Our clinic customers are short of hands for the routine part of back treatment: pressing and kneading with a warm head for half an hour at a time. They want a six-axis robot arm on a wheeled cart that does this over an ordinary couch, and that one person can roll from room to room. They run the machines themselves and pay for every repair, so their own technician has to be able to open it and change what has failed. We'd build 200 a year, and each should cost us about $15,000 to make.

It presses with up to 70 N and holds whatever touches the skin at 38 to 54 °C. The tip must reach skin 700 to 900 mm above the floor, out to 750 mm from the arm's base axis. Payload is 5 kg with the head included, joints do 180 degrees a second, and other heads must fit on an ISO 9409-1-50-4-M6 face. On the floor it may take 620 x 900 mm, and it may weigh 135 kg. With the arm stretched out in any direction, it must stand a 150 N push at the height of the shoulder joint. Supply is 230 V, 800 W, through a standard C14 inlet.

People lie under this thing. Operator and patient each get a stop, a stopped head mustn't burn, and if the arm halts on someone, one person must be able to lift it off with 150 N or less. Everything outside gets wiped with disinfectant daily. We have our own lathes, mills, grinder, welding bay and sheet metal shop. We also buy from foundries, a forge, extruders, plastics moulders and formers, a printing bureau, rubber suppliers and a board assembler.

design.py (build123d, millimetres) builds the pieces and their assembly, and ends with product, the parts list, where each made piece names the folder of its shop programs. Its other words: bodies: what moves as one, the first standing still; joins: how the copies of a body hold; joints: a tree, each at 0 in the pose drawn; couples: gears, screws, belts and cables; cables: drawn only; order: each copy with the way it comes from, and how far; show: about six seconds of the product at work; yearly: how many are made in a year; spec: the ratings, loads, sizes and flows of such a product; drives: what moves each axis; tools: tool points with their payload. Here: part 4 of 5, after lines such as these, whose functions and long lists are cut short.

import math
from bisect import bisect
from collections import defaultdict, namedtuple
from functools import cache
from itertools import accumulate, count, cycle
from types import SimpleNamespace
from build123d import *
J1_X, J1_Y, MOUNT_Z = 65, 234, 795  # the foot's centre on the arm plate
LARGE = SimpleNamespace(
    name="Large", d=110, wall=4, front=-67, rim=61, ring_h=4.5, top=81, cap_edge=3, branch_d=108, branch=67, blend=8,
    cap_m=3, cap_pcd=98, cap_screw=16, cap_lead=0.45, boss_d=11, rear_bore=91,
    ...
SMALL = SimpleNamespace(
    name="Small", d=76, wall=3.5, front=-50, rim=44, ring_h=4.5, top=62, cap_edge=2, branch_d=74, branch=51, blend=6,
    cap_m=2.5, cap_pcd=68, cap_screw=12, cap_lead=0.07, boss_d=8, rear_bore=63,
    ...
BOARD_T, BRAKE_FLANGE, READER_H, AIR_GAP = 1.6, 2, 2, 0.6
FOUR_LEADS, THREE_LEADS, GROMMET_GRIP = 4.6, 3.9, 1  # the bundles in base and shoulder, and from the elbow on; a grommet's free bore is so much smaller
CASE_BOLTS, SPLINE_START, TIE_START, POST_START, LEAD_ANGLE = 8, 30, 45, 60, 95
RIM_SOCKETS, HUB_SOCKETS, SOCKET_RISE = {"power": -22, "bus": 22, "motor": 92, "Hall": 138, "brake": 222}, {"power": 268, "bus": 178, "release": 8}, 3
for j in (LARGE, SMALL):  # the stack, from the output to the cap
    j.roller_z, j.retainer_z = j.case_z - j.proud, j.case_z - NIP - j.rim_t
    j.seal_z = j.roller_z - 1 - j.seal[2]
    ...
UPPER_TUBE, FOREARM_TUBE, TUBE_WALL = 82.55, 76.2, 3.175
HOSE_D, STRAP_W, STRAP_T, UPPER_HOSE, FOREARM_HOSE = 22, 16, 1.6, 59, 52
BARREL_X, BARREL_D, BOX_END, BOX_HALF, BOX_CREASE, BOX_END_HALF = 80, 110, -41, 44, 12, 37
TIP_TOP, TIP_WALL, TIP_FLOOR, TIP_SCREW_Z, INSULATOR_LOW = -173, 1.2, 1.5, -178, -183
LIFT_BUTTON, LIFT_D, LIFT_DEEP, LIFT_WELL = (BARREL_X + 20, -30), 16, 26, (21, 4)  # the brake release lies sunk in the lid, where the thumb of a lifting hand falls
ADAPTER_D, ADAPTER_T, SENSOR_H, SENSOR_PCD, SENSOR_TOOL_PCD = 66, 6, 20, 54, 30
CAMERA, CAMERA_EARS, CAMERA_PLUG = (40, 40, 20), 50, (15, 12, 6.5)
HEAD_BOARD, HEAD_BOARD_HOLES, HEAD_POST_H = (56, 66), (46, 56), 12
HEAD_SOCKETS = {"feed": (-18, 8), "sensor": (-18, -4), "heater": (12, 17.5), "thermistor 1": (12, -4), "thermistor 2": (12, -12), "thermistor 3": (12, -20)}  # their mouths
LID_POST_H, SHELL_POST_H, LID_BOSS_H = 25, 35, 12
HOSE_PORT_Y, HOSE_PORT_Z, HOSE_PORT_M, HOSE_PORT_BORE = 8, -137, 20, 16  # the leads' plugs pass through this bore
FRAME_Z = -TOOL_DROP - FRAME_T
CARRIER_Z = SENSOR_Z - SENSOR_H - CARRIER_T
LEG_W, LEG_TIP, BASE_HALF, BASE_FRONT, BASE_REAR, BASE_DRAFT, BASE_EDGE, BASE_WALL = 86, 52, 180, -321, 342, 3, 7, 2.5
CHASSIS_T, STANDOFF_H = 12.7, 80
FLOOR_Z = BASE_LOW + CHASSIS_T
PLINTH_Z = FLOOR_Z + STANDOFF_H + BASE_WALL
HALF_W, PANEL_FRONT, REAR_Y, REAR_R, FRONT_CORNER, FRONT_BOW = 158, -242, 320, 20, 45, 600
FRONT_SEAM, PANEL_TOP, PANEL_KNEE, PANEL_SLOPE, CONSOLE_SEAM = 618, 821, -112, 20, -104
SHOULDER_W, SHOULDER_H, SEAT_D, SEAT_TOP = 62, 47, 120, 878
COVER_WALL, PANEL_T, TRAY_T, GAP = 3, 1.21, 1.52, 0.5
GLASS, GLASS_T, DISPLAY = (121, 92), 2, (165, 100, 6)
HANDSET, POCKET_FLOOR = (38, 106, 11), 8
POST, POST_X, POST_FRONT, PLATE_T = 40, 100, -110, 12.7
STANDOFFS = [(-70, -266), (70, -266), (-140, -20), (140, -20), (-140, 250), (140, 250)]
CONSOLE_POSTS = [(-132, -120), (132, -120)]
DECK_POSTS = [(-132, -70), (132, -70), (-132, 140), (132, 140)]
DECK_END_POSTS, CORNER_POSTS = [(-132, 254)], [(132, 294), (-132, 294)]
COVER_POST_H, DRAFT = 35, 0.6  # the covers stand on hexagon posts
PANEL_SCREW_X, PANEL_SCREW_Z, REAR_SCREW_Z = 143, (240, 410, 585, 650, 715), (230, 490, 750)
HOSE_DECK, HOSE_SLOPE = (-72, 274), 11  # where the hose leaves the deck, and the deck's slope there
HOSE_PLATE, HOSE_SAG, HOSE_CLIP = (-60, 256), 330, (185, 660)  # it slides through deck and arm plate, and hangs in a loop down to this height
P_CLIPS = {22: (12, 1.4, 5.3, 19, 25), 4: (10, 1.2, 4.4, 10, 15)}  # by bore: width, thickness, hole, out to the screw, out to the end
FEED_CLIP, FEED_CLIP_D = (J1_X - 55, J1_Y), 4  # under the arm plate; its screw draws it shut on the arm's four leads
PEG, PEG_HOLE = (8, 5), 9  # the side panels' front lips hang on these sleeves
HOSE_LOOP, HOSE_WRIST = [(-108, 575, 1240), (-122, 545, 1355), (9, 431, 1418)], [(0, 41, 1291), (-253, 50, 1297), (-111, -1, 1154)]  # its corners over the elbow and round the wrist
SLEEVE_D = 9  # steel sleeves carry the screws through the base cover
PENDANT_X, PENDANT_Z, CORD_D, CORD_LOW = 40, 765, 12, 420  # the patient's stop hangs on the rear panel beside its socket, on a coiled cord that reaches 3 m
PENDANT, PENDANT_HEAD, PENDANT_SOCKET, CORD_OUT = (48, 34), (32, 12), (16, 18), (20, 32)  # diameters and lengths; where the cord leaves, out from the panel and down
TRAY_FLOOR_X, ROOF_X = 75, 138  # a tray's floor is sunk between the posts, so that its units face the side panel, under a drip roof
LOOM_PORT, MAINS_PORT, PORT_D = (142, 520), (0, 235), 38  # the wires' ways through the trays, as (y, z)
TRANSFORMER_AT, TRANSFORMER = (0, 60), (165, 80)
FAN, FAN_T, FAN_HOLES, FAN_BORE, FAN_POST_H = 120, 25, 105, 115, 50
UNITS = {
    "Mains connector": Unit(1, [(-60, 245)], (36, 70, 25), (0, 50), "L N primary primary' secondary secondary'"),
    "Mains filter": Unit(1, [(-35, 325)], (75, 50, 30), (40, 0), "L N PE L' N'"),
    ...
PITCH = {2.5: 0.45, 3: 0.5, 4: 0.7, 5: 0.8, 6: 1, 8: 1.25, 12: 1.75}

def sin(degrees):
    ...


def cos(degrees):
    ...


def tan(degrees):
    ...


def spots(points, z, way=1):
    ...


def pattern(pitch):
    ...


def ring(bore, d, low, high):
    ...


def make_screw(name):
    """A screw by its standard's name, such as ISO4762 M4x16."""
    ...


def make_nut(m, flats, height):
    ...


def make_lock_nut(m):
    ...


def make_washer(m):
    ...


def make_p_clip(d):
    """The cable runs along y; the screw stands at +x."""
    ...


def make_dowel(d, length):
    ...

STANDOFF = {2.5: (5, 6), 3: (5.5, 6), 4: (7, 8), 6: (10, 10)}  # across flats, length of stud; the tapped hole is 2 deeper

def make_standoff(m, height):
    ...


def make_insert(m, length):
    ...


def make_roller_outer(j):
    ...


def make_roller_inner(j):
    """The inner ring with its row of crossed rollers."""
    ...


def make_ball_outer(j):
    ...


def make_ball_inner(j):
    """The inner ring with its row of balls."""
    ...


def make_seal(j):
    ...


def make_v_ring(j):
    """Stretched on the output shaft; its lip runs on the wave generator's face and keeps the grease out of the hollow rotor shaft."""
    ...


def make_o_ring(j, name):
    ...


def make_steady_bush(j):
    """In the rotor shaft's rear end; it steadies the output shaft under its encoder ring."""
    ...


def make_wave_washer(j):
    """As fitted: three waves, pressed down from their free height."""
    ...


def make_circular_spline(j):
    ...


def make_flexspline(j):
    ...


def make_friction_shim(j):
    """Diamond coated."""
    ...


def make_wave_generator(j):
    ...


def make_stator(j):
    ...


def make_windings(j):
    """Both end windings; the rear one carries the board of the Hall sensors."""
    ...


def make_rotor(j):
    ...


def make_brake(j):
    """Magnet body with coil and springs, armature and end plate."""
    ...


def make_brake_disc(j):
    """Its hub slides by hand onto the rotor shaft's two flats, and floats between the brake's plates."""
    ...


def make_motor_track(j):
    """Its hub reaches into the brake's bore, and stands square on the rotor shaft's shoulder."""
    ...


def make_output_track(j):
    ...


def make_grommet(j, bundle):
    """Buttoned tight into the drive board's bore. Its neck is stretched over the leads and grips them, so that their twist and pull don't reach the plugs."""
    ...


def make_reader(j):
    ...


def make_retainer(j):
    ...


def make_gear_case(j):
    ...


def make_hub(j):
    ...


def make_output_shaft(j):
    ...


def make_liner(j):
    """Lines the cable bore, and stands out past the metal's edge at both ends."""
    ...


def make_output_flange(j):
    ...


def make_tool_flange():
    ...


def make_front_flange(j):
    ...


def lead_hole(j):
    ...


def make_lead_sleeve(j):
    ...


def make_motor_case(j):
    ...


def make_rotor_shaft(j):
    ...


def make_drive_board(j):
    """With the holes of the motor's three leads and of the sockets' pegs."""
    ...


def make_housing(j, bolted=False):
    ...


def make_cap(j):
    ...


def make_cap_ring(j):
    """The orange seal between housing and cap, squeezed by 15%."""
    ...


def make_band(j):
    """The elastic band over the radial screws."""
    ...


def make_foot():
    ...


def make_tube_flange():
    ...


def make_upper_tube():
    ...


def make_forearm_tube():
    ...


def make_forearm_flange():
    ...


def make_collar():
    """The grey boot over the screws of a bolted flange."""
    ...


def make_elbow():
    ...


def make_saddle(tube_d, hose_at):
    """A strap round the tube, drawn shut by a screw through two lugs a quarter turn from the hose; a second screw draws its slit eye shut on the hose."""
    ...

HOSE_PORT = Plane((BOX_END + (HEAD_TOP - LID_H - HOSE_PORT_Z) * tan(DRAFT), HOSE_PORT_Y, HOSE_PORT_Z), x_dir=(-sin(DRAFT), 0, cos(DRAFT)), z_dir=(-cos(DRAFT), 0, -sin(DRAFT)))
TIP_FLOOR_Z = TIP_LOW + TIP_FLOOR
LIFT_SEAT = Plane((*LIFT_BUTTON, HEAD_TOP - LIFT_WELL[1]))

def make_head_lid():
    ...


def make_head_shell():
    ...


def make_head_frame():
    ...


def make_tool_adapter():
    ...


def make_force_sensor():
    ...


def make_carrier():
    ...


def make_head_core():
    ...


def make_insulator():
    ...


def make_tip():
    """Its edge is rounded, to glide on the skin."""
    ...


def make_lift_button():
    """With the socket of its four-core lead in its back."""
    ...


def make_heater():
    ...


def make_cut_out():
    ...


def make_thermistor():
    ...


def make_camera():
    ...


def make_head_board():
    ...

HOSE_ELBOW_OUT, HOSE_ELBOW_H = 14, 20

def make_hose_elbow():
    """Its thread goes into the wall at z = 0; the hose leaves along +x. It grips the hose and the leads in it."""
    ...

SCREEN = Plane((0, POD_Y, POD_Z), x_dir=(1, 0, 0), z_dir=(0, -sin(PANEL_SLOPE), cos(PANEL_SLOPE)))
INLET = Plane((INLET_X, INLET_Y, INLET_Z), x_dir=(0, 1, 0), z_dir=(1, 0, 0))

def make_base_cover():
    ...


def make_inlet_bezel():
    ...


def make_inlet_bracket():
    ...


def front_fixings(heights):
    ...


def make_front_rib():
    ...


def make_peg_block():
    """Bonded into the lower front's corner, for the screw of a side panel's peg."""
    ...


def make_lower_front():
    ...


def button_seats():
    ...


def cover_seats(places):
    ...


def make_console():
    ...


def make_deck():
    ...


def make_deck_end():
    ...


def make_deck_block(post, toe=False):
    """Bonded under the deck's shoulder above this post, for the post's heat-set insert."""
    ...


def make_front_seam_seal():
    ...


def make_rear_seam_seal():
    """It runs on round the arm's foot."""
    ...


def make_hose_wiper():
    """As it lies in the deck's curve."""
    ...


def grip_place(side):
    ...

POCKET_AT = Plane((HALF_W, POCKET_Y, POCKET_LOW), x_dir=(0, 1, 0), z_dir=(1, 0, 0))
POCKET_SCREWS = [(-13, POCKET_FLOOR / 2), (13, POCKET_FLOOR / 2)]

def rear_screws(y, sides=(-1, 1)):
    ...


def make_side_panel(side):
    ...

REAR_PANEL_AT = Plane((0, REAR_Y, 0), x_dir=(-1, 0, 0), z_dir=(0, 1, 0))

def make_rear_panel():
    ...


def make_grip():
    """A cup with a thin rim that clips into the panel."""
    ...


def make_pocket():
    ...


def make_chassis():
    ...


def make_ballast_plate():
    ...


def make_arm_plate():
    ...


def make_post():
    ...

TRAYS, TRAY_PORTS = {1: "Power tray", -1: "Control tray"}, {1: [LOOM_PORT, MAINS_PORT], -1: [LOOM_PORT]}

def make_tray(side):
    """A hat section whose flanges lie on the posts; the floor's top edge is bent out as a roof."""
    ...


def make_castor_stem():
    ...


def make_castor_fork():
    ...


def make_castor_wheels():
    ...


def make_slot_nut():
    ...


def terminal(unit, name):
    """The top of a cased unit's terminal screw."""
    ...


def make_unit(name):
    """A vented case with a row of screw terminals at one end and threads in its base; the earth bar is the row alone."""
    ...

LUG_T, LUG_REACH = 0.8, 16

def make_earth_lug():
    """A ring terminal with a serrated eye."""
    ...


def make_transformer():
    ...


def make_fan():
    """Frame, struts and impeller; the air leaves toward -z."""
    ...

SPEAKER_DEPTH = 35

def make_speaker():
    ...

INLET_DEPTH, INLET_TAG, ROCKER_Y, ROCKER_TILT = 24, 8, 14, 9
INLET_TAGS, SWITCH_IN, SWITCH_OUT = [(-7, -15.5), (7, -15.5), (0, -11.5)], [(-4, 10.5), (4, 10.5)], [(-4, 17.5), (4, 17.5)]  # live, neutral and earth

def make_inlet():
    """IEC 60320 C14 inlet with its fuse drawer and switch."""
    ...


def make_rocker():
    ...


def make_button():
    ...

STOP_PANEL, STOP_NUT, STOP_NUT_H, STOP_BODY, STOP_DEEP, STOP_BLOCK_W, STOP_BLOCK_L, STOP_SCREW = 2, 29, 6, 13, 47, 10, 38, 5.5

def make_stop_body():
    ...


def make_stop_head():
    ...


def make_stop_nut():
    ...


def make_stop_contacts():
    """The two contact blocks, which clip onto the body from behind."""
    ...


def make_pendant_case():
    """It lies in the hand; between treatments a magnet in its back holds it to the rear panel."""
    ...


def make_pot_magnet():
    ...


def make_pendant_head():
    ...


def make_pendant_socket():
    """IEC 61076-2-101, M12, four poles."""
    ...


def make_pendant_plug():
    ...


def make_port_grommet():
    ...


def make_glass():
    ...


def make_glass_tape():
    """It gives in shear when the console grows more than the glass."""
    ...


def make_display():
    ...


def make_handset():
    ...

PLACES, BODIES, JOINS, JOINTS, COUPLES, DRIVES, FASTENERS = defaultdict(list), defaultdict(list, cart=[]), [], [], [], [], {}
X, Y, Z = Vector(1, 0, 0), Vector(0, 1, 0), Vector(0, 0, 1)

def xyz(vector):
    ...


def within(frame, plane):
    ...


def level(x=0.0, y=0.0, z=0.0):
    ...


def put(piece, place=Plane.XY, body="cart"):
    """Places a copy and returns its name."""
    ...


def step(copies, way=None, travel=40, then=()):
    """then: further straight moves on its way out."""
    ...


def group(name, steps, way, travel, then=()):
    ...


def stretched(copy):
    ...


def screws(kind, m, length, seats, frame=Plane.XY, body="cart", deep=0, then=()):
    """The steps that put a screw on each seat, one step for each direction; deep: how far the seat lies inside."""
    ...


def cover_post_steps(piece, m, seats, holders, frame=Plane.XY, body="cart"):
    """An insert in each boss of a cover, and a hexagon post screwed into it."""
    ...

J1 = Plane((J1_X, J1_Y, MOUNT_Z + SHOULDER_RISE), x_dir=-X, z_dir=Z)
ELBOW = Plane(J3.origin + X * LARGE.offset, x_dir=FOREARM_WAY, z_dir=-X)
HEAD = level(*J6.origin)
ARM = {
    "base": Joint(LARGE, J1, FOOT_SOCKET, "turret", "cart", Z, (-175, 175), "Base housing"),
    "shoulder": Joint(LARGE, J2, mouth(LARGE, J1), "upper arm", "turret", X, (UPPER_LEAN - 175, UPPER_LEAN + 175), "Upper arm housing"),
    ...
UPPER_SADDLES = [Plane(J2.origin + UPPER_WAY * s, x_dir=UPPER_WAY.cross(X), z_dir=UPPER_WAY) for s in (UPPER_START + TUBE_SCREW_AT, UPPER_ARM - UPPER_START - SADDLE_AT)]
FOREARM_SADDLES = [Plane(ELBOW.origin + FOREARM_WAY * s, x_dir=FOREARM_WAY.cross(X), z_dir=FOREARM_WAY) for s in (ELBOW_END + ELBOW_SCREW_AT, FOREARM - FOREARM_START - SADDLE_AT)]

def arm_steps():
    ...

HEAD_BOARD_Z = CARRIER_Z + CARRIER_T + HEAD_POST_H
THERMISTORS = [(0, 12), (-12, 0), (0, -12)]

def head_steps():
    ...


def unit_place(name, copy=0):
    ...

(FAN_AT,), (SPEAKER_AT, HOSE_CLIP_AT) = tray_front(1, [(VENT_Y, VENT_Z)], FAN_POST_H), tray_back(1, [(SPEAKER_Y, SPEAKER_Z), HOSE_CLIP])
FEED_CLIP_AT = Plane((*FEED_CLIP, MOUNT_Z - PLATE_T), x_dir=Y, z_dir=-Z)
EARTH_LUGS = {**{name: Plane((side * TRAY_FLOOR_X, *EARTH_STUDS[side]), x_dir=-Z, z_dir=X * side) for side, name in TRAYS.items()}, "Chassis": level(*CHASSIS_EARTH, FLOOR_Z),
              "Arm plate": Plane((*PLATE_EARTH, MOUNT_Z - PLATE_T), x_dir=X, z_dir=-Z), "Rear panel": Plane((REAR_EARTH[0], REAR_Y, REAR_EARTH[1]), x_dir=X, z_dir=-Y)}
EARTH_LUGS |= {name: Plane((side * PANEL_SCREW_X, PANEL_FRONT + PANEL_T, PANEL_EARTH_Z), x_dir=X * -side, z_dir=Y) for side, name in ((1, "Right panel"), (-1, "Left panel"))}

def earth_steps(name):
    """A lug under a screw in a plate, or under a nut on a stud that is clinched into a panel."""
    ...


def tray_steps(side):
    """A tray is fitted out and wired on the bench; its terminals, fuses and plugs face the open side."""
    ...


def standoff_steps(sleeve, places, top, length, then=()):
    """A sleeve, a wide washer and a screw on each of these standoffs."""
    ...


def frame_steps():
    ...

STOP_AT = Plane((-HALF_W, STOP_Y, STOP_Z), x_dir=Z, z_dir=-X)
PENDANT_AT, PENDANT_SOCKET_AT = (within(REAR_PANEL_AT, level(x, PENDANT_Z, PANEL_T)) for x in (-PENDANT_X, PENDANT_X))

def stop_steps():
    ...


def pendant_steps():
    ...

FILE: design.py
def cover_steps():
    def post_screws(posts):
        return [s for side in (1, -1) for s in screws("Socket", 4, 20, spots([p for p in posts if p[0] * side > 0], MOUNT_Z - PLATE_T, -1), then=[X * side * 80])]

    def on_blocks(cover, posts, corners=()):
        def block(piece, post, x_dir):
            return put(piece, Plane((*post, MOUNT_Z + COVER_POST_H), x_dir=x_dir, z_dir=Z))

        blocks = [block("Deck block", post, X * post[0]) for post in posts] + [block("Corner block", post, x_dir) for post, x_dir in zip(corners, (X, Y))]
        JOINS.extend([copy, cover, "glue"] for copy in blocks)  # methacrylate, in a jig
        return [step(cover), step(blocks, -Z, 50), *cover_post_steps("Cover post", 4, cover_seats([*posts, *corners]), blocks)]

    front, ribs = put("Lower front"), [put("Front rib", level(z=z)) for z in (PLINTH_Z, FRONT_SEAM - GAP / 2 - COVER_WALL)]
    peg_blocks = [put("Peg block", Plane((0, 0, z), x_dir=X * side, z_dir=Z * side)) for side in (1, -1) for z in PANEL_SCREW_Z if z < FRONT_SEAM]
    JOINS.extend([copy, front, "glue"] for copy in ribs + peg_blocks)  # methacrylate, in a jig
    beads = [put("Front seam seal"), put("Rear seam seal")]
    JOINS.extend([bead, copy, "glue"] for bead, sides in zip(beads, (("Deck-1", "Console-1"), ("Deck-1", "Deck end-1", "Foot-1"))) for copy in sides)

    console, glass, display, tape = put("Console"), put("Screen glass", SCREEN), put("Display", SCREEN.offset(-GLASS_T)), put("Glass tape", SCREEN.offset(-GLASS_T))
    JOINS.extend([[display, glass, "glue"], [tape, glass, "glue"], [tape, console, "glue"]])
    desk = [step(console), *cover_post_steps("Cover post", 4, cover_seats(CONSOLE_POSTS), [console]), *group("screen", [step(glass), step([display, tape], -SCREEN.z_dir, 10)], SCREEN.z_dir, 20)]
    for seat in button_seats():
        desk += [step(put("Push button", seat), seat.z_dir, 45), step(put("Panel nut M19", seat.offset(-6)), -seat.z_dir, 35)]
    steps = [*group("deck", on_blocks(put("Deck"), DECK_POSTS), -Y, 80), *post_screws(DECK_POSTS),
             *group("deck end", [*on_blocks(put("Deck end"), DECK_END_POSTS, CORNER_POSTS), stretched(put("Hose wiper"))], Y, 100), *post_screws(DECK_END_POSTS + CORNER_POSTS),
             *group("front", [step(front), step(ribs + peg_blocks, Y, 60)], -Y, 20), *standoff_steps("Long sleeve", STANDOFFS[:2], PLINTH_Z + COVER_WALL, 16, [Y * 50, X * 300]),
             *group("console", desk, -Y, 150), *post_screws(CONSOLE_POSTS), *[{"put": [bead], "in_place": "poured"} for bead in beads]]
    right, left, rear, grips = put("Right panel"), put("Left panel"), put("Rear panel", REAR_PANEL_AT), [put("Grip", grip_place(side)) for side in (1, -1)]
    JOINS.extend([grip, panel, "snap"] for grip, panel in zip(grips, (right, left)))
    pegs = front_fixings(PANEL_SCREW_Z)
    pocket = [step(put("Handset pocket", POCKET_AT), X, 10), *screws("Tapping", 2.9, 9.5, spots(POCKET_SCREWS, -PANEL_T, -1), POCKET_AT)]
    JOINS.append([handset := put("Handset", within(POCKET_AT, level(0, POCKET_FLOOR, COVER_WALL + 0.5))), "Handset pocket-1", "rests"])
    socket = [step(put("Patient stop socket", PENDANT_SOCKET_AT), Y, 25), step(put("Socket nut", PENDANT_SOCKET_AT.offset(-PANEL_T - 3)), -Y, 20)]
    # The pegs are screwed in while both sides are open. The side panels then slide forward onto them, so that the six rear screws alone open the cabinet for service.
    return [*steps, step([put("Peg sleeve", seat) for seat in pegs], Y, 10), *screws("Tapping", 3.5, 13, [seat.offset(PEG[1]) for seat in pegs]), *tray_steps(1), *tray_steps(-1),
            *group("right panel", [step(right), *earth_steps("Right panel"), step(grips[0], X, 30), *pocket], Y, 2 * PEG[1], [X * 80]),
            *group("left panel", [step(left), *earth_steps("Left panel"), step(grips[1], -X, 30), *stop_steps()], Y, 2 * PEG[1], [X * -80]),
            *group("rear panel", [step(rear), *earth_steps("Rear panel"), *socket], Y, 30), *screws("Button", 5, 12, rear_screws(REAR_Y + PANEL_T)), *pendant_steps(), step(handset, Z, 60)]


ORDER = frame_steps() + arm_steps() + head_steps() + cover_steps()


def copies(piece, shape):
    return [place * shape for place in PLACES[piece]]


# ================================================================ cables but for the hose
def cable(d, finish, corners):
    """A cable through corners (body, point), each rounded at a little over three diameters."""
    points = [Vector(point) for _, point in corners]
    ways = [(b - a).normalized() for a, b in zip(points, points[1:])]
    through = [[corners[0][0], points[0], ways[0]]]
    for (body, _), point, before, after in zip(corners[1:], points[1:], ways, ways[1:]):
        leg = 3.08 * d * tan(before.get_angle(after) / 2)
        through += [[body, point - before * leg, before]] * ((point - before * leg - through[-1][1]).dot(before) > 1) + [[body, point + after * leg, after]]
    through = through[:-1] if (points[-1] - through[-1][1]).dot(ways[-1]) < 1 else through
    return {"d": d, "finish": finish, "through": [[body, xyz(point), xyz(way)] for body, point, way in [*through, [corners[-1][0], points[-1], ways[-1]]]]}


def on(body, frame, *points):
    return [(body, frame.from_local_coords(tuple(point))) for point in points]


def polar(r, angle, z):
    return Vector(r * cos(angle), r * sin(angle), z)


BUS_D, RELEASE_D, WIRE_D, SIGNAL_D = 2.4, 1.4, 2.4, 1.6  # the five-core bus cable, the brake release's pair, and the cabinet's wires (1.5 and 0.5 mm2)
# From board to board: socket, pin, place in the hollow shaft (by bundle) and in a tube, colour. The power wires are ETFE, 1 mm2 between the large joints and 0.5 mm2 from there on.
LEADS = {"plus": ("power", 1, {FOUR_LEADS: 22, THREE_LEADS: 52}, 5, "red"), "minus": ("power", -1, {FOUR_LEADS: 154, THREE_LEADS: 124}, 3, "black"),
         "bus": ("bus", 0, {FOUR_LEADS: 268, THREE_LEADS: 268}, -4, "grey"), "release": ("release", 0, {FOUR_LEADS: 88}, 0, "yellow")}
RELEASE_PASS = 12  # the angle at which the release's pair passes the base joint's board


def from_socket(name, socket, low, pin=0, lane=None):
    """From a socket at the board's rim down the gap between motor and housing."""
    j, frame, _, case, *_ = ARM[name]
    angle, z, r = RIM_SOCKETS[socket], j.board_z + BOARD_T + SOCKET_RISE, lane or j.gap_r
    way = polar(j.rim_socket - (j.plug if socket == "power" else 1), angle, z), polar(r, angle, z), polar(r, angle, low)
    return on(case, frame, *[point + polar(pin * j.plug_pitch / 2, angle + 90, 0) for point in way])


def to_branch(name, lead):
    """Close along the housing's wall, which leaves room for a full bend behind the plug."""
    j, (socket, pin, *_) = ARM[name].j, LEADS[lead]
    return from_socket(name, socket, j.d / 4 - 4, pin, (j.d - (j.lead_d if pin else BUS_D)) / 2 - j.wall - 0.4)


def through_shaft(name, lead, low):
    """From a socket at the board's hub through the grommet and the hollow output shaft, in which it twists."""
    (j, frame, _, case, output, *_), (socket, pin, place, *_) = ARM[name], LEADS[lead]
    bundle, wire_d = (FOUR_LEADS, LARGE.lead_d) if name in ("base", "shoulder") else (THREE_LEADS, SMALL.lead_d)
    lane = polar((bundle - {"bus": BUS_D, "release": RELEASE_D}.get(lead, wire_d)) / 2, place[bundle], 0)
    angle, z = HUB_SOCKETS[socket], j.board_z + BOARD_T + SOCKET_RISE
    start = polar(j.hub_socket + (j.plug if pin else 1), angle, z) + polar(pin * j.plug_pitch / 2, angle + 90, 0)
    return on(case, frame, start, lane + Z * z) + on(output, frame, lane + Z * low)


def joint_cables(name):
    j, frame, _, case, *_ = ARM[name]
    winding, brake, top = j.motor[0] / 2 - 2, j.brake_z + j.brake[1] / 2 - 1, j.board_z + BOARD_T
    arch, ways = top + 3.1 * j.lead_d, []
    for x in (j.phase_holes[0], 0, -j.phase_holes[0]):  # the three phases, each from its hole in the board
        y = math.sqrt(j.gap_r ** 2 - x ** 2)
        ways.append(on(case, frame, (x, j.rim_socket, top), (x, j.rim_socket, arch), (x, y, arch), (x, y, j.board_z - 3)))
    ways.append(from_socket(name, "Hall", j.board_z - 4))
    cables = []
    for way, (across, up) in zip(ways, ((-1, -1), (-1, 1), (1, -1), (1, 1))):  # side by side through the sleeve
        angle, z = LEAD_ANGLE + across * math.degrees(1.05 * j.lead_d / j.motor_case_d), lead_hole(j).origin.Z + up * 0.53 * j.lead_d
        cables.append(cable(j.lead_d, "black rubber", way + on(case, frame, polar(j.gap_r, angle + 4 * (across + up > 0), z + 8), polar(j.gap_r, angle, z), polar(winding, angle, z))))
    return cables + [cable(1.4, "black rubber", from_socket(name, "brake", brake) + on(case, frame, polar(j.brake[0] / 2, RIM_SOCKETS["brake"], brake)))]


def arm_cables(lead):
    """One lead from drive board to drive board. Its crimped contacts click into their plugs after it has been threaded; the soldered XT30 plugs pass through the large shafts."""
    _, pin, _, aside, colour = LEADS[lead]
    large, small = (j.gap_r + 1.5 - j.offset for j in (LARGE, SMALL))

    def in_tube(name):
        return on(ARM[name].case, ARM[name].frame, (ARM[name].j.gap_r + 3, -aside, aside))

    ways = [(LARGE, to_branch("base", lead) + through_shaft("shoulder", lead, large)[::-1]),
            (LARGE, to_branch("shoulder", lead) + in_tube("shoulder") + in_tube("elbow") + to_branch("elbow", lead)[::-1]),
            (SMALL, through_shaft("elbow", lead, 30 - LARGE.offset) + on("forearm", ELBOW, (35, aside, 0)) + in_tube("wrist 1") + to_branch("wrist 1", lead)[::-1]),
            (SMALL, through_shaft("wrist 1", lead, small) + to_branch("wrist 2", lead)[::-1]), (SMALL, through_shaft("wrist 2", lead, small) + to_branch("wrist 3", lead)[::-1])]
    return [cable(j.lead_d if pin else BUS_D, f"{colour} rubber", way) for j, way in ways]


MIDDLE_LANES, SIDE_LANES, POLES = cycle(range(-30, 31, 3)), cycle(range(ROOF_X + 3, HALF_W - 4, 3)), (("+", "red"), ("-", "black"))
PORT_PLACES = {LOOM_PORT: count(), MAINS_PORT: count()}
End = namedtuple("End", "points side", defaults=(0,))  # a wire's first points; side: the tray before which they end, or 0 between the trays

def screw_terminal(unit, name, copy=0):
    return End([unit_place(unit, copy).from_local_coords(tuple(terminal(UNITS[unit], name)))], UNITS[unit].side)


def wire_corners(start, end, port=LOOM_PORT):
    """The wires are tied into looms; here each runs straight in a lane, and through a port where it changes sides"""
    lanes = {side: side * next(SIDE_LANES) if side else next(MIDDLE_LANES) for side in sorted({start.side, end.side})}
    first, last = ([*map(Vector, points), Vector(lanes[side], *tuple(points[-1])[1:])] for points, side in (start, end))
    if start.side != end.side:
        k = next(PORT_PLACES[port])
        at = Vector(port) + polar(2.2 * math.sqrt(k + 0.5), 137.5 * k, 0)
        first += [Vector(lanes[side], at.X, at.Y) for side in (start.side, end.side)]
    return [("cart", point) for point in first + last[::-1]]


def wire(finish, start, end, d=WIRE_D, port=LOOM_PORT):
    return cable(d, f"{finish} rubber", wire_corners(start, end, port))


def feed_cable(lead, name):
    """From the arm's connector through the clip under the arm plate and the base joint's shaft. The release's pair passes that joint's board by, and ends on the shoulder's."""
    j, (_, pin, *_, colour) = LARGE, LEADS[lead]
    way = through_shaft("base", lead, FEED_CLIP_AT.offset(P_CLIPS[FEED_CLIP_D][1] + FEED_CLIP_D / 2 + pin).origin.Z - J1.origin.Z)[::-1]
    if lead == "release":
        top = j.board_z + BOARD_T + 2 * SOCKET_RISE
        way = [way[0], ("turret", way[1][1] + Z * SOCKET_RISE), *on("turret", J1, polar(j.gap_r, RELEASE_PASS, top), polar(j.gap_r, RELEASE_PASS, j.d / 4 - 4)),
               *through_shaft("shoulder", lead, j.gap_r + 1.5 - j.offset)[::-1]]
    run = Vector(FEED_CLIP[0] - 55, way[0][1].Y, way[0][1].Z)
    return cable({"bus": BUS_D, "release": RELEASE_D}.get(lead, j.lead_d), f"{colour} rubber", wire_corners(screw_terminal("Arm connector", name), End([run, run - Z * 40])) + way)


def cabinet_cables():
    t = screw_terminal

    def tag(at, out=22):
        return [INLET.from_local_coords((*at, -INLET_DEPTH - INLET_TAG - z)) for z in (0, out)]

    def inlet(at):
        tip, behind = tag(at)
        return End([tip, behind, (128, tip.Y - 26, tip.Z + 4), (110, tip.Y - 26, tip.Z + 4), (110, tip.Y - 26, 215 + at[0])], 1)

    def coil(angle):
        top = polar(TRANSFORMER[0] / 2 - 25, angle, FLOOR_Z + TRANSFORMER[1]) + Vector(TRANSFORMER_AT)
        return End([top, top + Z * 20])

    def pair(source, output, unit, name="in", copy=0, d=WIRE_D):
        return [wire(colour, t(source, output + pole), t(unit, name + pole, copy), d) for pole, colour in POLES]

    def mains(source, outputs, unit, inputs=("L", "N")):
        return [wire(colour, t(source, output), t(unit, name)) for colour, output, name in zip(("brown", "blue"), outputs, inputs)]

    def both_leads(source, output, place, way, side):
        return [wire(colour, t(source, output + pole), End([place.from_local_coords((x, *at)) for at in way], side)) for x, (pole, colour) in zip((-6, 6), POLES)]

    def signal(start, end):
        return wire("yellow", start, end, SIGNAL_D)

    def lug(name):
        at, barrel = EARTH_LUGS[name], (LUG_REACH, 0, 2.5)
        way, side = {"Chassis": ([barrel, (LUG_REACH + 12, 0, 2.5), (LUG_REACH + 12, 0, 130)], 1), **{tray: ([(LUG_REACH - 4, 0, 5)], side) for side, tray in TRAYS.items()}}.get(name, ([barrel], 0))
        return End([at.from_local_coords(point) for point in way], side)

    screen = SCREEN.offset(-GLASS_T - DISPLAY[2] - 5).origin
    buttons = [End([seat.from_local_coords((x, 0, z)) for z in (-36, -46)] + [(75, -200 - 8 * k, 745 - 4 * i)]) for k, seat in enumerate(button_seats()) for i, x in enumerate((-4.75, 4.75))]
    stop = [End([STOP_AT.from_local_coords((x, y * share, 8 - STOP_DEEP)) for share in (0.7, 1.5)], -1) for x, y in pattern((STOP_BLOCK_W, STOP_BLOCK_L))]
    pendant = [End([PENDANT_SOCKET_AT.from_local_coords(at) for at in ((x, y, -PENDANT_SOCKET[1]), (x, y, -28 - y), (x - 10, y - 40, -28 - y))]) for x, y in pattern((4, 4))]
    earthed = [inlet(INLET_TAGS[2]), *[t(unit, "PE") for unit in ("Mains filter", "Arm supply", "Control supply")], *map(lug, EARTH_LUGS), t("Arm supply", "second-")]
    return [
        # mains and earth
        *[cable(WIRE_D, f"{colour} rubber", on("cart", Plane.XY, *tag(first, 12), *tag(last, 12)[::-1])) for colour, first, last in zip(("brown", "blue"), INLET_TAGS, SWITCH_IN)],
        wire("brown", inlet(SWITCH_OUT[0]), t("Mains connector", "L")), wire("blue", inlet(SWITCH_OUT[1]), t("Mains connector", "N")),
        *mains("Mains connector", ("L", "N"), "Mains filter"), *mains("Mains filter", ("L'", "N'"), "Inrush limiter"), *mains("Inrush limiter", ("L'", "N'"), "Mains connector", ("primary", "primary'")),
        *[wire(colour, t("Mains connector", name), coil(angle), port=MAINS_PORT)
          for colour, name, angle in (("brown", "primary", 190), ("blue", "primary'", 350), ("brown", "secondary", 170), ("blue", "secondary'", 10))],
        wire("brown", t("Mains connector", "secondary"), t("Secondary fuse", "L")), wire("brown", t("Secondary fuse", "L'"), t("Arm supply", "L")),
        wire("blue", t("Mains connector", "secondary'"), t("Arm supply", "N")), *mains("Arm supply", ("L", "N"), "Control supply"),
        *[wire("green", end, t("Earth bar", str(k))) for k, end in enumerate(earthed, 1)],
        # both rails, from tray to tray and through the battery module
        *pair("Arm supply", "out", "Tray connector", "48"), *pair("Control supply", "out", "Tray connector", "24"), wire("black", t("Arm supply", "second-"), t("Control supply", "second-")),
        *pair("Tray connector", "48", "Release battery", "48"), *pair("Tray connector", "24", "Release battery", "24"), signal(t("Release battery", "fail"), t("Arm controller", "fail")),
        # the motors' 48 V
        wire("red", t("Release battery", "motors+"), t("Contactor", "in")), wire("red", t("Contactor", "out"), t("Contactor", "in", 1)), wire("red", t("Contactor", "out", 1), t("Arm connector", "power+")),
        wire("black", t("Release battery", "motors-"), t("Arm connector", "power-")), *pair("Arm connector", "power", "Shunt regulator"), feed_cable("plus", "power+"), feed_cable("minus", "power-"),
        # the control line and the bus
        wire("red", t("Release battery", "motors+"), t("Control fuse", "in")), signal(t("Control fuse", "out"), t("Safety relay", "control")),
        signal(t("Safety relay", "control'"), t("Arm connector", "control")), wire("grey", t("Arm controller", "bus"), t("Arm connector", "bus")), feed_cable("bus", "bus"),
        # the shoulder's brake release
        *pair("Release battery", "standby", "Release relay", d=SIGNAL_D), *[signal(t("Safety relay", name), t("Release relay", name)) for name in ("dropped", "dropped'")],
        signal(t("Release relay", "lifting"), t("Arm controller", "lifting")), signal(t("Release relay", "out"), t("Arm connector", "release")), feed_cable("release", "release"),
        # 24 V
        *[w for unit in ("Arm controller", "Computer") for w in pair("Release battery", "controls", unit)], *pair("Arm controller", "in", "Safety relay"), *pair("Computer", "in", "Head driver"),
        *pair("Control supply", "second", "Amplifier"), *both_leads("Control supply", "second", FAN_AT, [(FAN / 2, 3), (FAN / 2 + 15, 3)], 1),
        # the stop circuit: in each channel the operator's and the patient's button lie in series
        *[signal(end, t("Stop connector", name)) for end, name in zip(stop + pendant, ("stop1", "link1", "stop3", "link2", "link1", "stop2", "link2", "stop4"))],
        *[signal(t("Stop connector", name), t("Safety relay", name)) for name in ("stop1", "stop2", "stop3", "stop4", "reset'")],
        cable(CORD_D, "#a9abad rubber", [corner for at, order in ((PENDANT_AT, 1), (PENDANT_SOCKET_AT, -1))
                                         for corner in on("cart", at, (0, -CORD_OUT[1], CORD_OUT[0]), (0, CORD_LOW - PENDANT_Z, CORD_OUT[0]))[::order]]),
        *[signal(t("Arm controller", name), t("Safety relay", name)) for name in ("trip1", "trip2", "stopping")],
        *pair("Safety relay", "K1", "Contactor", "coil", 0, SIGNAL_D), *pair("Safety relay", "K2", "Contactor", "coil", 1, SIGNAL_D), wire("red", t("Safety relay", "heater"), t("Head driver", "heater")),
        signal(t("Safety relay", "reset"), t("Contactor", "mirror")), signal(t("Contactor", "mirror'"), t("Contactor", "mirror", 1)), signal(t("Contactor", "mirror'", 1), t("Stop connector", "reset")),
        # console, sound and data
        *[signal(end, t("Stop connector", name)) for end, name in zip(buttons, ("start", "start'", "reset", "reset'"))],
        *[signal(t("Stop connector", name), t("Arm controller", name)) for name in ("start", "start'")],
        *both_leads("Amplifier", "out", SPEAKER_AT, [(0, SPEAKER_DEPTH)], 0), wire("grey", t("Computer", "sound"), t("Amplifier", "sound")),
        wire("grey", t("Computer", "network"), t("Arm controller", "network")), wire("grey", t("Arm controller", "serial"), t("Head driver", "serial")),
        wire("black", t("Computer", "display"), End([screen, screen - SCREEN.z_dir * 30, (60, -180, 740)]), 4),
    ]


HOSE_END = HOSE_CLIP_AT.from_local_coords((0, 18, HOSE_D / 2 + P_CLIPS[HOSE_D][1]))


def head_cables():
    """From the hose to the head board, the lift button and the camera, and on to the sensor and the heated tip. All hang slack where they cross to the force sensor's tool side."""
    socket, floor, camera = HEAD_BOARD_Z + BOARD_T + SOCKET_RISE, TIP_FLOOR_Z, CARRIER_Z - CAMERA[2] / 2
    low, inside, camera_plug = HOSE_PORT_Z - 4, -CAMERA[0] / 2 - 5, CAMERA[0] / 2 + CAMERA_PLUG[0]
    entry = [(BOX_END - HOSE_ELBOW_OUT, HOSE_PORT_Y, HOSE_PORT_Z + HOSE_ELBOW_H), (BOX_END - HOSE_ELBOW_OUT, HOSE_PORT_Y, low), (inside, HOSE_PORT_Y, low)]

    def plug(name, aside=0):
        x, y = HEAD_SOCKETS[name]
        return BARREL_X + x - math.copysign(3.5, x), y + aside, socket

    def down(start, k, end):
        y = start[1]
        return [start, (BARREL_X + 36, y, socket), (BARREL_X + 36, y, HEAD_BOARD_Z - 6), (BARREL_X + 3 * k, y / 4, HEAD_BOARD_Z - 6), (BARREL_X + 3 * k, y / 4, INSULATOR_LOW - 3), *end]

    feed = [*entry, (inside, 31, low), (38, 31, low), (38, 8, low), (38, 8, socket), plug("feed")]
    ways = [*[(1.4, [(x - aside, y + aside, z) for x, y, z in feed]) for aside in (2.8, 1.4, 0, -1.4, -2.8)],  # the heater's feed, plus, minus, the serial pair and the signal that the tip moves
            (1.8, [*entry, (inside, -31, low), (38, -31, low), (38, -8, low), (38, -8, FRAME_Z - 3), (LIFT_BUTTON[0] - 16, LIFT_BUTTON[1] + 6, FRAME_Z - 3), (*LIFT_BUTTON, FRAME_Z - 3),
                   LIFT_SEAT.offset(-LIFT_DEEP).origin]),
            (2.4, [*entry, (inside, 25, camera), (camera_plug + 9, 25, camera), (camera_plug + 9, 0, camera), (camera_plug, 0, camera)]),
            (1.8, [(ADAPTER_D / 2, -4, socket), (ADAPTER_D / 2 + 5, -4, socket), (ADAPTER_D / 2 + 13, -12, socket), (ADAPTER_D / 2 + 21, -4, socket), plug("sensor")]),
            (1.4, down(plug("heater", 1.25), 2, [(BARREL_X + 22, 3, floor + 14), (BARREL_X + 22, 3, floor + 3.5)])),
            (1.4, [(BARREL_X + 22, -3, floor + 3.5), (BARREL_X + 22, -3, floor + 24), (BARREL_X, -5, floor + 24), (BARREL_X, -5, floor + 18)]),
            (1.4, down(plug("heater", -1.25), 0, [(BARREL_X, 5, floor + 18)])),
            *[(1.2, down(plug(f"thermistor {k}"), -1 - k % 2, [(BARREL_X + x, y, floor + 19), (BARREL_X + x, y, floor + 3)])) for k, (x, y) in enumerate(THERMISTORS, 1)]]
    cables = [cable(d, "black rubber", on("head", HEAD, *way)) for d, way in ways]
    sources = [*[("Head driver", name) for name in ("heater'", "out+", "out-", "serial'")], ("Arm controller", "moving"), ("Release relay", "button"), ("Computer", "camera")]
    for k, source in enumerate(sources):  # these seven come through the hose
        start = wire("black", screw_terminal(*source), End([HOSE_END, HOSE_END + Z * (12 + 2.5 * k)]))
        cables[k]["through"] = start["through"][:-1] + hose()["through"] + cables[k]["through"][1:]
    return cables


def hose():
    """Clamped at both ends and in the four saddles, with slack over the elbow and round the wrist. It slides only in the deck's grommet, where the weight of its loop draws it back."""
    low, high = UPPER_SADDLES
    rear, front = FOREARM_SADDLES
    bend, port = UPPER_HOSE + 8, HOSE_PORT.from_local_coords((HOSE_ELBOW_H, 0, HOSE_ELBOW_OUT))
    return cable(HOSE_D, "#a9abad rubber",
                 on("cart", Plane.XY, HOSE_END, (HOSE_END.X, HOSE_END.Y, HOSE_SAG), (*HOSE_PLATE, HOSE_SAG), (*HOSE_PLATE, MOUNT_Z), (*HOSE_DECK, SEAT_TOP - 28), (*HOSE_DECK, SEAT_TOP + 10))
                 + on("upper arm", low, (bend, 0, -44), (UPPER_HOSE, 0, -20)) + on("upper arm", high, (UPPER_HOSE, 0, 24)) + on("upper arm", Plane.XY, *HOSE_LOOP[:2])
                 + on("forearm", Plane.XY, HOSE_LOOP[2]) + on("forearm", rear, (FOREARM_HOSE, 0, -58)) + on("forearm", front, (FOREARM_HOSE, 0, 45))
                 + on("inner wrist", Plane.XY, HOSE_WRIST[0]) + on("outer wrist", Plane.XY, HOSE_WRIST[1]) + on("head", Plane.XY, HOSE_WRIST[2]) + on("head", HEAD, port + Z * 28, port))


CABLES = [hose(), *cabinet_cables(), *[c for lead in ("plus", "minus", "bus") for c in arm_cables(lead)], *[c for name in ARM for c in joint_cables(name)], *head_cables()]


if __name__ == "__main__":
    assembly = Compound(children=[
        *copies("Mains inlet", make_inlet()),  # Mains inlet
        *copies("Mains rocker", make_rocker()),  # Mains rocker
        *copies("Base cover", make_base_cover()),  # Base cover
        *copies("Inlet bezel", make_inlet_bezel()),  # Inlet bezel
        *copies("Inlet bracket", make_inlet_bracket()),  # Inlet bracket
        *copies("Arm plate", make_arm_plate()),  # Arm plate
        *copies("Earth lug", make_earth_lug()),  # Earth lug
        *copies("Feed clip", make_p_clip(FEED_CLIP_D)),  # Feed clip
        *copies("Chassis", make_chassis()),  # Chassis
        *copies("Ballast plate", make_ballast_plate()),  # Ballast plate
        *copies("Post", make_post()),  # Post
        *copies("Castor stem", make_castor_stem()),  # Castor stem
        *copies("Castor fork", make_castor_fork()),  # Castor fork
        *copies("Castor wheels", make_castor_wheels()),  # Castor wheels
        *copies("Base standoff", make_standoff(6, STANDOFF_H)),  # Base standoff
        *copies("Transformer", make_transformer()),  # Transformer
        *copies("Short sleeve", ring(6.4, SLEEVE_D, 0, BASE_WALL)),  # Short sleeve
        *copies("Wide washer", make_washer(6)),  # Wide washer
        *copies("Power tray", make_tray(1)),  # Power tray
        *copies("Arm supply", make_unit("Arm supply")),  # Arm supply
        *copies("Control supply", make_unit("Control supply")),  # Control supply
        *copies("Mains filter", make_unit("Mains filter")),  # Mains filter
        *copies("Earth bar", make_unit("Earth bar")),  # Earth bar
        *copies("Amplifier", make_unit("Amplifier")),  # Amplifier
        *copies("Fan", make_fan()),  # Fan
        *copies("Loudspeaker", make_speaker()),  # Loudspeaker
        *copies("Hose clip", make_p_clip(HOSE_D)),  # Hose clip
        *copies("Slot nut", make_slot_nut()),  # Slot nut
        *copies("Control tray", make_tray(-1)),  # Control tray
        *copies("Arm controller", make_unit("Arm controller")),  # Arm controller
        *copies("Computer", make_unit("Computer")),  # Computer
        *copies("Safety relay", make_unit("Safety relay")),  # Safety relay
        *copies("Contactor", make_unit("Contactor")),  # Contactor
        *copies("Shunt regulator", make_unit("Shunt regulator")),  # Shunt regulator
        *copies("Head driver", make_unit("Head driver")),  # Head driver
        *copies("Secondary fuse", make_unit("Secondary fuse")),  # Secondary fuse
        *copies("Control fuse", make_unit("Control fuse")),  # Control fuse
        *copies("Release battery", make_unit("Release battery")),  # Release battery
        *copies("Arm connector", make_unit("Arm connector")),  # Arm connector
        *copies("Mains connector", make_unit("Mains connector")),  # Mains connector
        *copies("Tray connector", make_unit("Tray connector")),  # Tray connector
        *copies("Stop connector", make_unit("Stop connector")),  # Stop connector
        *copies("Inrush limiter", make_unit("Inrush limiter")),  # Inrush limiter
        *copies("Release relay", make_unit("Release relay")),  # Release relay
        *copies("Port grommet", make_port_grommet()),  # Port grommet
        *copies("Fan post", make_standoff(4, FAN_POST_H)),  # Fan post
        *copies("Patient stop case", make_pendant_case()),  # Patient stop case
        *copies("Pot magnet", make_pot_magnet()),  # Pot magnet
        *copies("Patient stop head", make_pendant_head()),  # Patient stop head
        *copies("Patient stop plug", make_pendant_plug()),  # Patient stop plug
        *copies("Patient stop socket", make_pendant_socket()),  # Patient stop socket
        *copies("Socket nut", make_nut(PENDANT_SOCKET[0], 19, 3)),  # Socket nut
        *copies("Foot", make_foot()),  # Foot
        *copies("Upper arm tube", make_upper_tube()),  # Upper arm tube
        *copies("Forearm tube", make_forearm_tube()),  # Forearm tube
        *copies("Forearm flange", make_forearm_flange()),  # Forearm flange
        *copies("Collar", make_collar()),  # Collar
        *copies("Base housing", make_housing(LARGE)),  # Base housing
        *copies("Upper arm housing", make_housing(LARGE, bolted=True)),  # Upper arm housing
        *copies("Tube flange", make_tube_flange()),  # Tube flange
        *copies("Upper arm saddle", make_saddle(UPPER_TUBE, UPPER_HOSE)),  # Upper arm saddle
        *copies("Elbow", make_elbow()),  # Elbow
        *copies("Forearm saddle", make_saddle(FOREARM_TUBE, FOREARM_HOSE)),  # Forearm saddle
        *copies("Wrist housing", make_housing(SMALL)),  # Wrist housing
        *copies("Tool flange", make_tool_flange()),  # Tool flange
        *copies("Tip", make_tip()),  # Tip
        *copies("Lift button", make_lift_button()),  # Lift button
        *copies("Panel nut M16", make_nut(LIFT_D, 19, 3)),  # Panel nut M16
        *copies("Heater", make_heater()),  # Heater
        *copies("Thermal cut-out", make_cut_out()),  # Thermal cut-out
        *copies("Thermistor", make_thermistor()),  # Thermistor
        *copies("Insulator", make_insulator()),  # Insulator
        *copies("Head core", make_head_core()),  # Head core
        *copies("Carrier", make_carrier()),  # Carrier
        *copies("Head board post", make_standoff(3, HEAD_POST_H)),  # Head board post
        *copies("Head board", make_head_board()),  # Head board
        *copies("Head shell", make_head_shell()),  # Head shell
        *copies("Hose elbow", make_hose_elbow()),  # Hose elbow
        *copies("Hose elbow nut", make_nut(HOSE_PORT_M, 24, 3)),  # Hose elbow nut
        *copies("Tool adapter", make_tool_adapter()),  # Tool adapter
        *copies("Force sensor", make_force_sensor()),  # Force sensor
        *copies("Head lid", make_head_lid()),  # Head lid
        *copies("Lid post", make_standoff(3, LID_POST_H)),  # Lid post
        *copies("Head frame", make_head_frame()),  # Head frame
        *copies("Shell post", make_standoff(3, SHELL_POST_H)),  # Shell post
        *copies("Camera", make_camera()),  # Camera
        *copies("Console", make_console()),  # Console
        *copies("Screen glass", make_glass()),  # Screen glass
        *copies("Glass tape", make_glass_tape()),  # Glass tape
        *copies("Display", make_display()),  # Display
        *copies("Cover post", make_standoff(4, COVER_POST_H)),  # Cover post
        *copies("Push button", make_button()),  # Push button
        *copies("Panel nut M19", make_nut(19, 22, 3)),  # Panel nut M19
        *copies("Deck", make_deck()),  # Deck
        *copies("Deck end", make_deck_end()),  # Deck end
        *copies("Lower front", make_lower_front()),  # Lower front
        *copies("Front rib", make_front_rib()),  # Front rib
        *copies("Peg block", make_peg_block()),  # Peg block
        *copies("Deck block", make_deck_block(DECK_POSTS[1], toe=True)),  # Deck block
        *copies("Corner block", make_deck_block(CORNER_POSTS[0])),  # Corner block
        *copies("Front seam seal", make_front_seam_seal()),  # Front seam seal
        *copies("Rear seam seal", make_rear_seam_seal()),  # Rear seam seal
        *copies("Hose wiper", make_hose_wiper()),  # Hose wiper
        *copies("Long sleeve", ring(6.4, SLEEVE_D, 0, BASE_WALL + COVER_WALL)),  # Long sleeve
        *copies("Right panel", make_side_panel(1)),  # Right panel
        *copies("Left panel", make_side_panel(-1)),  # Left panel
        *copies("Rear panel", make_rear_panel()),  # Rear panel
        *copies("Grip", make_grip()),  # Grip
        *copies("Handset pocket", make_pocket()),  # Handset pocket
        *copies("Handset", make_handset()),  # Handset
        *copies("Peg sleeve", ring(4.3, PEG[0], 0, PEG[1])),  # Peg sleeve
        *copies("Stop body", make_stop_body()),  # Stop body
        *copies("Stop head", make_stop_head()),  # Stop head
        *copies("Stop nut", make_stop_nut()),  # Stop nut
        *copies("Stop contacts", make_stop_contacts()),  # Stop contacts
        *copies("Large flexspline", make_flexspline(LARGE)),  # Large flexspline
        *copies("Large wave generator", make_wave_generator(LARGE)),  # Large wave generator
        *copies("Large stator", make_stator(LARGE)),  # Large stator
        *copies("Large rotor", make_rotor(LARGE)),  # Large rotor
        *copies("Large rotor shaft", make_rotor_shaft(LARGE)),  # Large rotor shaft
        *copies("Large output shaft", make_output_shaft(LARGE)),  # Large output shaft
        *copies("Large motor case", make_motor_case(LARGE)),  # Large motor case
        *copies("Large retainer", make_retainer(LARGE)),  # Large retainer
        *copies("Large shaft seal", make_seal(LARGE)),  # Large shaft seal
        *copies("Large V-ring seal", make_v_ring(LARGE)),  # Large V-ring seal
        *copies("Large steady bush", make_steady_bush(LARGE)),  # Large steady bush
        *copies("Large wave washer", make_wave_washer(LARGE)),  # Large wave washer
        *copies("Large grommet", make_grommet(LARGE, FOUR_LEADS)),  # Large grommet
        *copies("Elbow grommet", make_grommet(LARGE, THREE_LEADS)),  # Elbow grommet
        *copies("Large bearing O-ring", make_o_ring(LARGE, "bearing O-ring")),  # Large bearing O-ring
        *copies("Large spline O-ring", make_o_ring(LARGE, "spline O-ring")),  # Large spline O-ring
        *copies("Large shaft O-ring", make_o_ring(LARGE, "shaft O-ring")),  # Large shaft O-ring
        *copies("Large hub O-ring", make_o_ring(LARGE, "hub O-ring")),  # Large hub O-ring
        *copies("Large bearing inner ring", make_ball_inner(LARGE)),  # Large bearing inner ring
        *copies("Large bearing outer ring", make_ball_outer(LARGE)),  # Large bearing outer ring
        *copies("Large brake disc", make_brake_disc(LARGE)),  # Large brake disc
        *copies("Large motor encoder ring", make_motor_track(LARGE)),  # Large motor encoder ring
        *copies("Large output encoder ring", make_output_track(LARGE)),  # Large output encoder ring
        *copies("Large drive board", make_drive_board(LARGE)),  # Large drive board
        *copies("Large encoder reader", make_reader(LARGE)),  # Large encoder reader
        *copies("Large front flange", make_front_flange(LARGE)),  # Large front flange
        *copies("Large lead sleeve", make_lead_sleeve(LARGE)),  # Large lead sleeve
        *copies("Large liner", make_liner(LARGE)),  # Large liner
        *copies("Large output flange", make_output_flange(LARGE)),  # Large output flange
        *copies("Large gear case", make_gear_case(LARGE)),  # Large gear case
        *copies("Large roller outer ring", make_roller_outer(LARGE)),  # Large roller outer ring
        *copies("Large roller inner ring", make_roller_inner(LARGE)),  # Large roller inner ring
        *copies("Large hub", make_hub(LARGE)),  # Large hub
        *copies("Large friction shim", make_friction_shim(LARGE)),  # Large friction shim
        *copies("Large circular spline", make_circular_spline(LARGE)),  # Large circular spline
        *copies("Large board post", make_standoff(LARGE.post_m, LARGE.post_h)),  # Large board post
        *copies("Large windings", make_windings(LARGE)),  # Large windings
        *copies("Large brake", make_brake(LARGE)),  # Large brake
        *copies("Large band", make_band(LARGE)),  # Large band
        *copies("Large cap ring", make_cap_ring(LARGE)),  # Large cap ring
        *copies("Large cap", make_cap(LARGE)),  # Large cap
        *copies("Small flexspline", make_flexspline(SMALL)),  # Small flexspline
        *copies("Small wave generator", make_wave_generator(SMALL)),  # Small wave generator
        *copies("Small stator", make_stator(SMALL)),  # Small stator
        *copies("Small rotor", make_rotor(SMALL)),  # Small rotor
        *copies("Small rotor shaft", make_rotor_shaft(SMALL)),  # Small rotor shaft
        *copies("Small output shaft", make_output_shaft(SMALL)),  # Small output shaft
        *copies("Small motor case", make_motor_case(SMALL)),  # Small motor case
        *copies("Small retainer", make_retainer(SMALL)),  # Small retainer
        *copies("Small shaft seal", make_seal(SMALL)),  # Small shaft seal
        *copies("Small V-ring seal", make_v_ring(SMALL)),  # Small V-ring seal
        *copies("Small steady bush", make_steady_bush(SMALL)),  # Small steady bush

        *copies("Small wave washer", make_wave_washer(SMALL)),  # Small wave washer
        *copies("Small grommet", make_grommet(SMALL, THREE_LEADS)),  # Small grommet
        *copies("Small bearing O-ring", make_o_ring(SMALL, "bearing O-ring")),  # Small bearing O-ring
        *copies("Small spline O-ring", make_o_ring(SMALL, "spline O-ring")),  # Small spline O-ring
        *copies("Small shaft O-ring", make_o_ring(SMALL, "shaft O-ring")),  # Small shaft O-ring
        *copies("Small hub O-ring", make_o_ring(SMALL, "hub O-ring")),  # Small hub O-ring
        *copies("Small bearing inner ring", make_ball_inner(SMALL)),  # Small bearing inner ring
        *copies("Small bearing outer ring", make_ball_outer(SMALL)),  # Small bearing outer ring
        *copies("Small brake disc", make_brake_disc(SMALL)),  # Small brake disc
        *copies("Small motor encoder ring", make_motor_track(SMALL)),  # Small motor encoder ring
        *copies("Small output encoder ring", make_output_track(SMALL)),  # Small output encoder ring
        *copies("Small drive board", make_drive_board(SMALL)),  # Small drive board
        *copies("Small encoder reader", make_reader(SMALL)),  # Small encoder reader
        *copies("Small front flange", make_front_flange(SMALL)),  # Small front flange
        *copies("Small lead sleeve", make_lead_sleeve(SMALL)),  # Small lead sleeve
        *copies("Small liner", make_liner(SMALL)),  # Small liner
        *copies("Small output flange", make_output_flange(SMALL)),  # Small output flange
        *copies("Small gear case", make_gear_case(SMALL)),  # Small gear case
        *copies("Small roller outer ring", make_roller_outer(SMALL)),  # Small roller outer ring
        *copies("Small roller inner ring", make_roller_inner(SMALL)),  # Small roller inner ring
        *copies("Small hub", make_hub(SMALL)),  # Small hub
        *copies("Small friction shim", make_friction_shim(SMALL)),  # Small friction shim
        *copies("Small circular spline", make_circular_spline(SMALL)),  # Small circular spline
        *copies("Small board post", make_standoff(SMALL.post_m, SMALL.post_h)),  # Small board post
        *copies("Small windings", make_windings(SMALL)),  # Small windings
        *copies("Small brake", make_brake(SMALL)),  # Small brake
        *copies("Small band", make_band(SMALL)),  # Small band
        *copies("Small cap ring", make_cap_ring(SMALL)),  # Small cap ring
        *copies("Small cap", make_cap(SMALL)),  # Small cap
        *copies("Button screw M3x4", make_screw("ISO7380 M3x4")),  # Button screw M3x4
        *copies("Button screw M3x8", make_screw("ISO7380 M3x8")),  # Button screw M3x8
        *copies("Button screw M3x10", make_screw("ISO7380 M3x10")),  # Button screw M3x10
        *copies("Button screw M4x6", make_screw("ISO7380 M4x6")),  # Button screw M4x6
        *copies("Button screw M4x10", make_screw("ISO7380 M4x10")),  # Button screw M4x10
        *copies("Button screw M5x12", make_screw("ISO7380 M5x12")),  # Button screw M5x12
        *copies("Button screw M5x14", make_screw("ISO7380 M5x14")),  # Button screw M5x14
        *copies("Button screw M6x12", make_screw("ISO7380 M6x12")),  # Button screw M6x12
        *copies("Button screw M6x16", make_screw("ISO7380 M6x16")),  # Button screw M6x16
        *copies("Countersunk screw M3x8", make_screw("ISO10642 M3x8")),  # Countersunk screw M3x8
        *copies("Countersunk screw M4x8", make_screw("ISO10642 M4x8")),  # Countersunk screw M4x8
        *copies("Countersunk screw M4x10", make_screw("ISO10642 M4x10")),  # Countersunk screw M4x10
        *copies("Countersunk screw M4x12", make_screw("ISO10642 M4x12")),  # Countersunk screw M4x12
        *copies("Countersunk screw M6x20", make_screw("ISO10642 M6x20")),  # Countersunk screw M6x20
        *copies("Countersunk screw M8x35", make_screw("ISO10642 M8x35")),  # Countersunk screw M8x35
        *copies("Dowel 3x8", make_dowel(3, 8)),  # Dowel 3x8
        *copies("Dowel 4x10", make_dowel(4, 10)),  # Dowel 4x10
        *copies("Dowel 5x12", make_dowel(5, 12)),  # Dowel 5x12
        *copies("Dowel 6x14", make_dowel(6, 14)),  # Dowel 6x14
        *copies("Dowel 6x20", make_dowel(6, 20)),  # Dowel 6x20
        *copies("Insert M3x6", make_insert(3, 6)),  # Insert M3x6
        *copies("Insert M4x8", make_insert(4, 8)),  # Insert M4x8
        *copies("Lock nut M3", make_lock_nut(3)),  # Lock nut M3
        *copies("Lock nut M4", make_lock_nut(4)),  # Lock nut M4
        *copies("Lock nut M5", make_lock_nut(5)),  # Lock nut M5
        *copies("Socket screw M2.5x6", make_screw("ISO4762 M2.5x6")),  # Socket screw M2.5x6
        *copies("Socket screw M2.5x12", make_screw("ISO4762 M2.5x12")),  # Socket screw M2.5x12
        *copies("Socket screw M2.5x35", make_screw("ISO4762 M2.5x35")),  # Socket screw M2.5x35
        *copies("Socket screw M3x6", make_screw("ISO4762 M3x6")),  # Socket screw M3x6
        *copies("Socket screw M3x8", make_screw("ISO4762 M3x8")),  # Socket screw M3x8
        *copies("Socket screw M3x12", make_screw("ISO4762 M3x12")),  # Socket screw M3x12
        *copies("Socket screw M3x16", make_screw("ISO4762 M3x16")),  # Socket screw M3x16
        *copies("Socket screw M3x20", make_screw("ISO4762 M3x20")),  # Socket screw M3x20
        *copies("Socket screw M3x25", make_screw("ISO4762 M3x25")),  # Socket screw M3x25
        *copies("Socket screw M3x50", make_screw("ISO4762 M3x50")),  # Socket screw M3x50
        *copies("Socket screw M4x12", make_screw("ISO4762 M4x12")),  # Socket screw M4x12
        *copies("Socket screw M4x16", make_screw("ISO4762 M4x16")),  # Socket screw M4x16
        *copies("Socket screw M4x20", make_screw("ISO4762 M4x20")),  # Socket screw M4x20
        *copies("Socket screw M4x25", make_screw("ISO4762 M4x25")),  # Socket screw M4x25
        *copies("Socket screw M4x30", make_screw("ISO4762 M4x30")),  # Socket screw M4x30
        *copies("Socket screw M4x50", make_screw("ISO4762 M4x50")),  # Socket screw M4x50
        *copies("Socket screw M5x25", make_screw("ISO4762 M5x25")),  # Socket screw M5x25
        *copies("Socket screw M8x20", make_screw("ISO4762 M8x20")),  # Socket screw M8x20
        *copies("Socket screw M8x80", make_screw("ISO4762 M8x80")),  # Socket screw M8x80
        *copies("Socket screw M8x90", make_screw("ISO4762 M8x90")),  # Socket screw M8x90
        *copies("Stud M4x10", ring(0, 4, 0, 10)),  # Stud M4x10
        *copies("Tapping screw 2.9x9.5", make_screw("TAPPING 2.9x9.5")),  # Tapping screw 2.9x9.5
        *copies("Tapping screw 2.9x13", make_screw("TAPPING 2.9x13")),  # Tapping screw 2.9x13
        *copies("Tapping screw 3.5x13", make_screw("TAPPING 3.5x13")),  # Tapping screw 3.5x13
        *copies("Washer M3", make_washer(3)),  # Washer M3
        *copies("Washer M4", make_washer(4)),  # Washer M4
    ])


# ================================================================ the product
AL, STEEL, WHITE, GREY = "aluminium 6061-T6", "mild steel S235", "#f4f4f5 paint", "#9aa3a8 paint"


def made(material, finish, *names):
    return {name: {"folder": name.lower().replace(" ", "_"), "material": material, "finish": finish} for name in names}


def bought(name, material, finish, grams, *threads):
    return {"bought": name, "material": material, "finish": finish, "grams": grams} | ({"threads": list(threads)} if threads else {})


def thread(male, d, start, end, pitch=None, at=(0, 0)):
    return {"male": male, "d": d, "pitch": pitch or PITCH[d], "from": [*at, start], "to": [*at, end]}


def standoff(m, height, grams):
    stud = STANDOFF[m][1]
    return bought(f"hexagon standoff M{m} x {height}, male and female, steel", "steel", "zinc steel", grams, thread(True, m, 0, -stud), thread(False, m, height, height - stud - 2))


def cased(name, rating, grams, material="aluminium"):
    unit = UNITS[name]
    return {name: bought(rating, material, "grey plastic" if material == "PA6" else material, grams, *[thread(False, unit.m, 0, unit.depth, at=at) for at in pattern(unit.holes)])}


def sleeve_grommet(j, bundle):
    return bought(f"strain relief sleeve grommet for a {j.board_bore} mm hole, bore {bundle - GROMMET_GRIP:g}, silicone", "silicone", "black rubber", j.board_bore / 20)
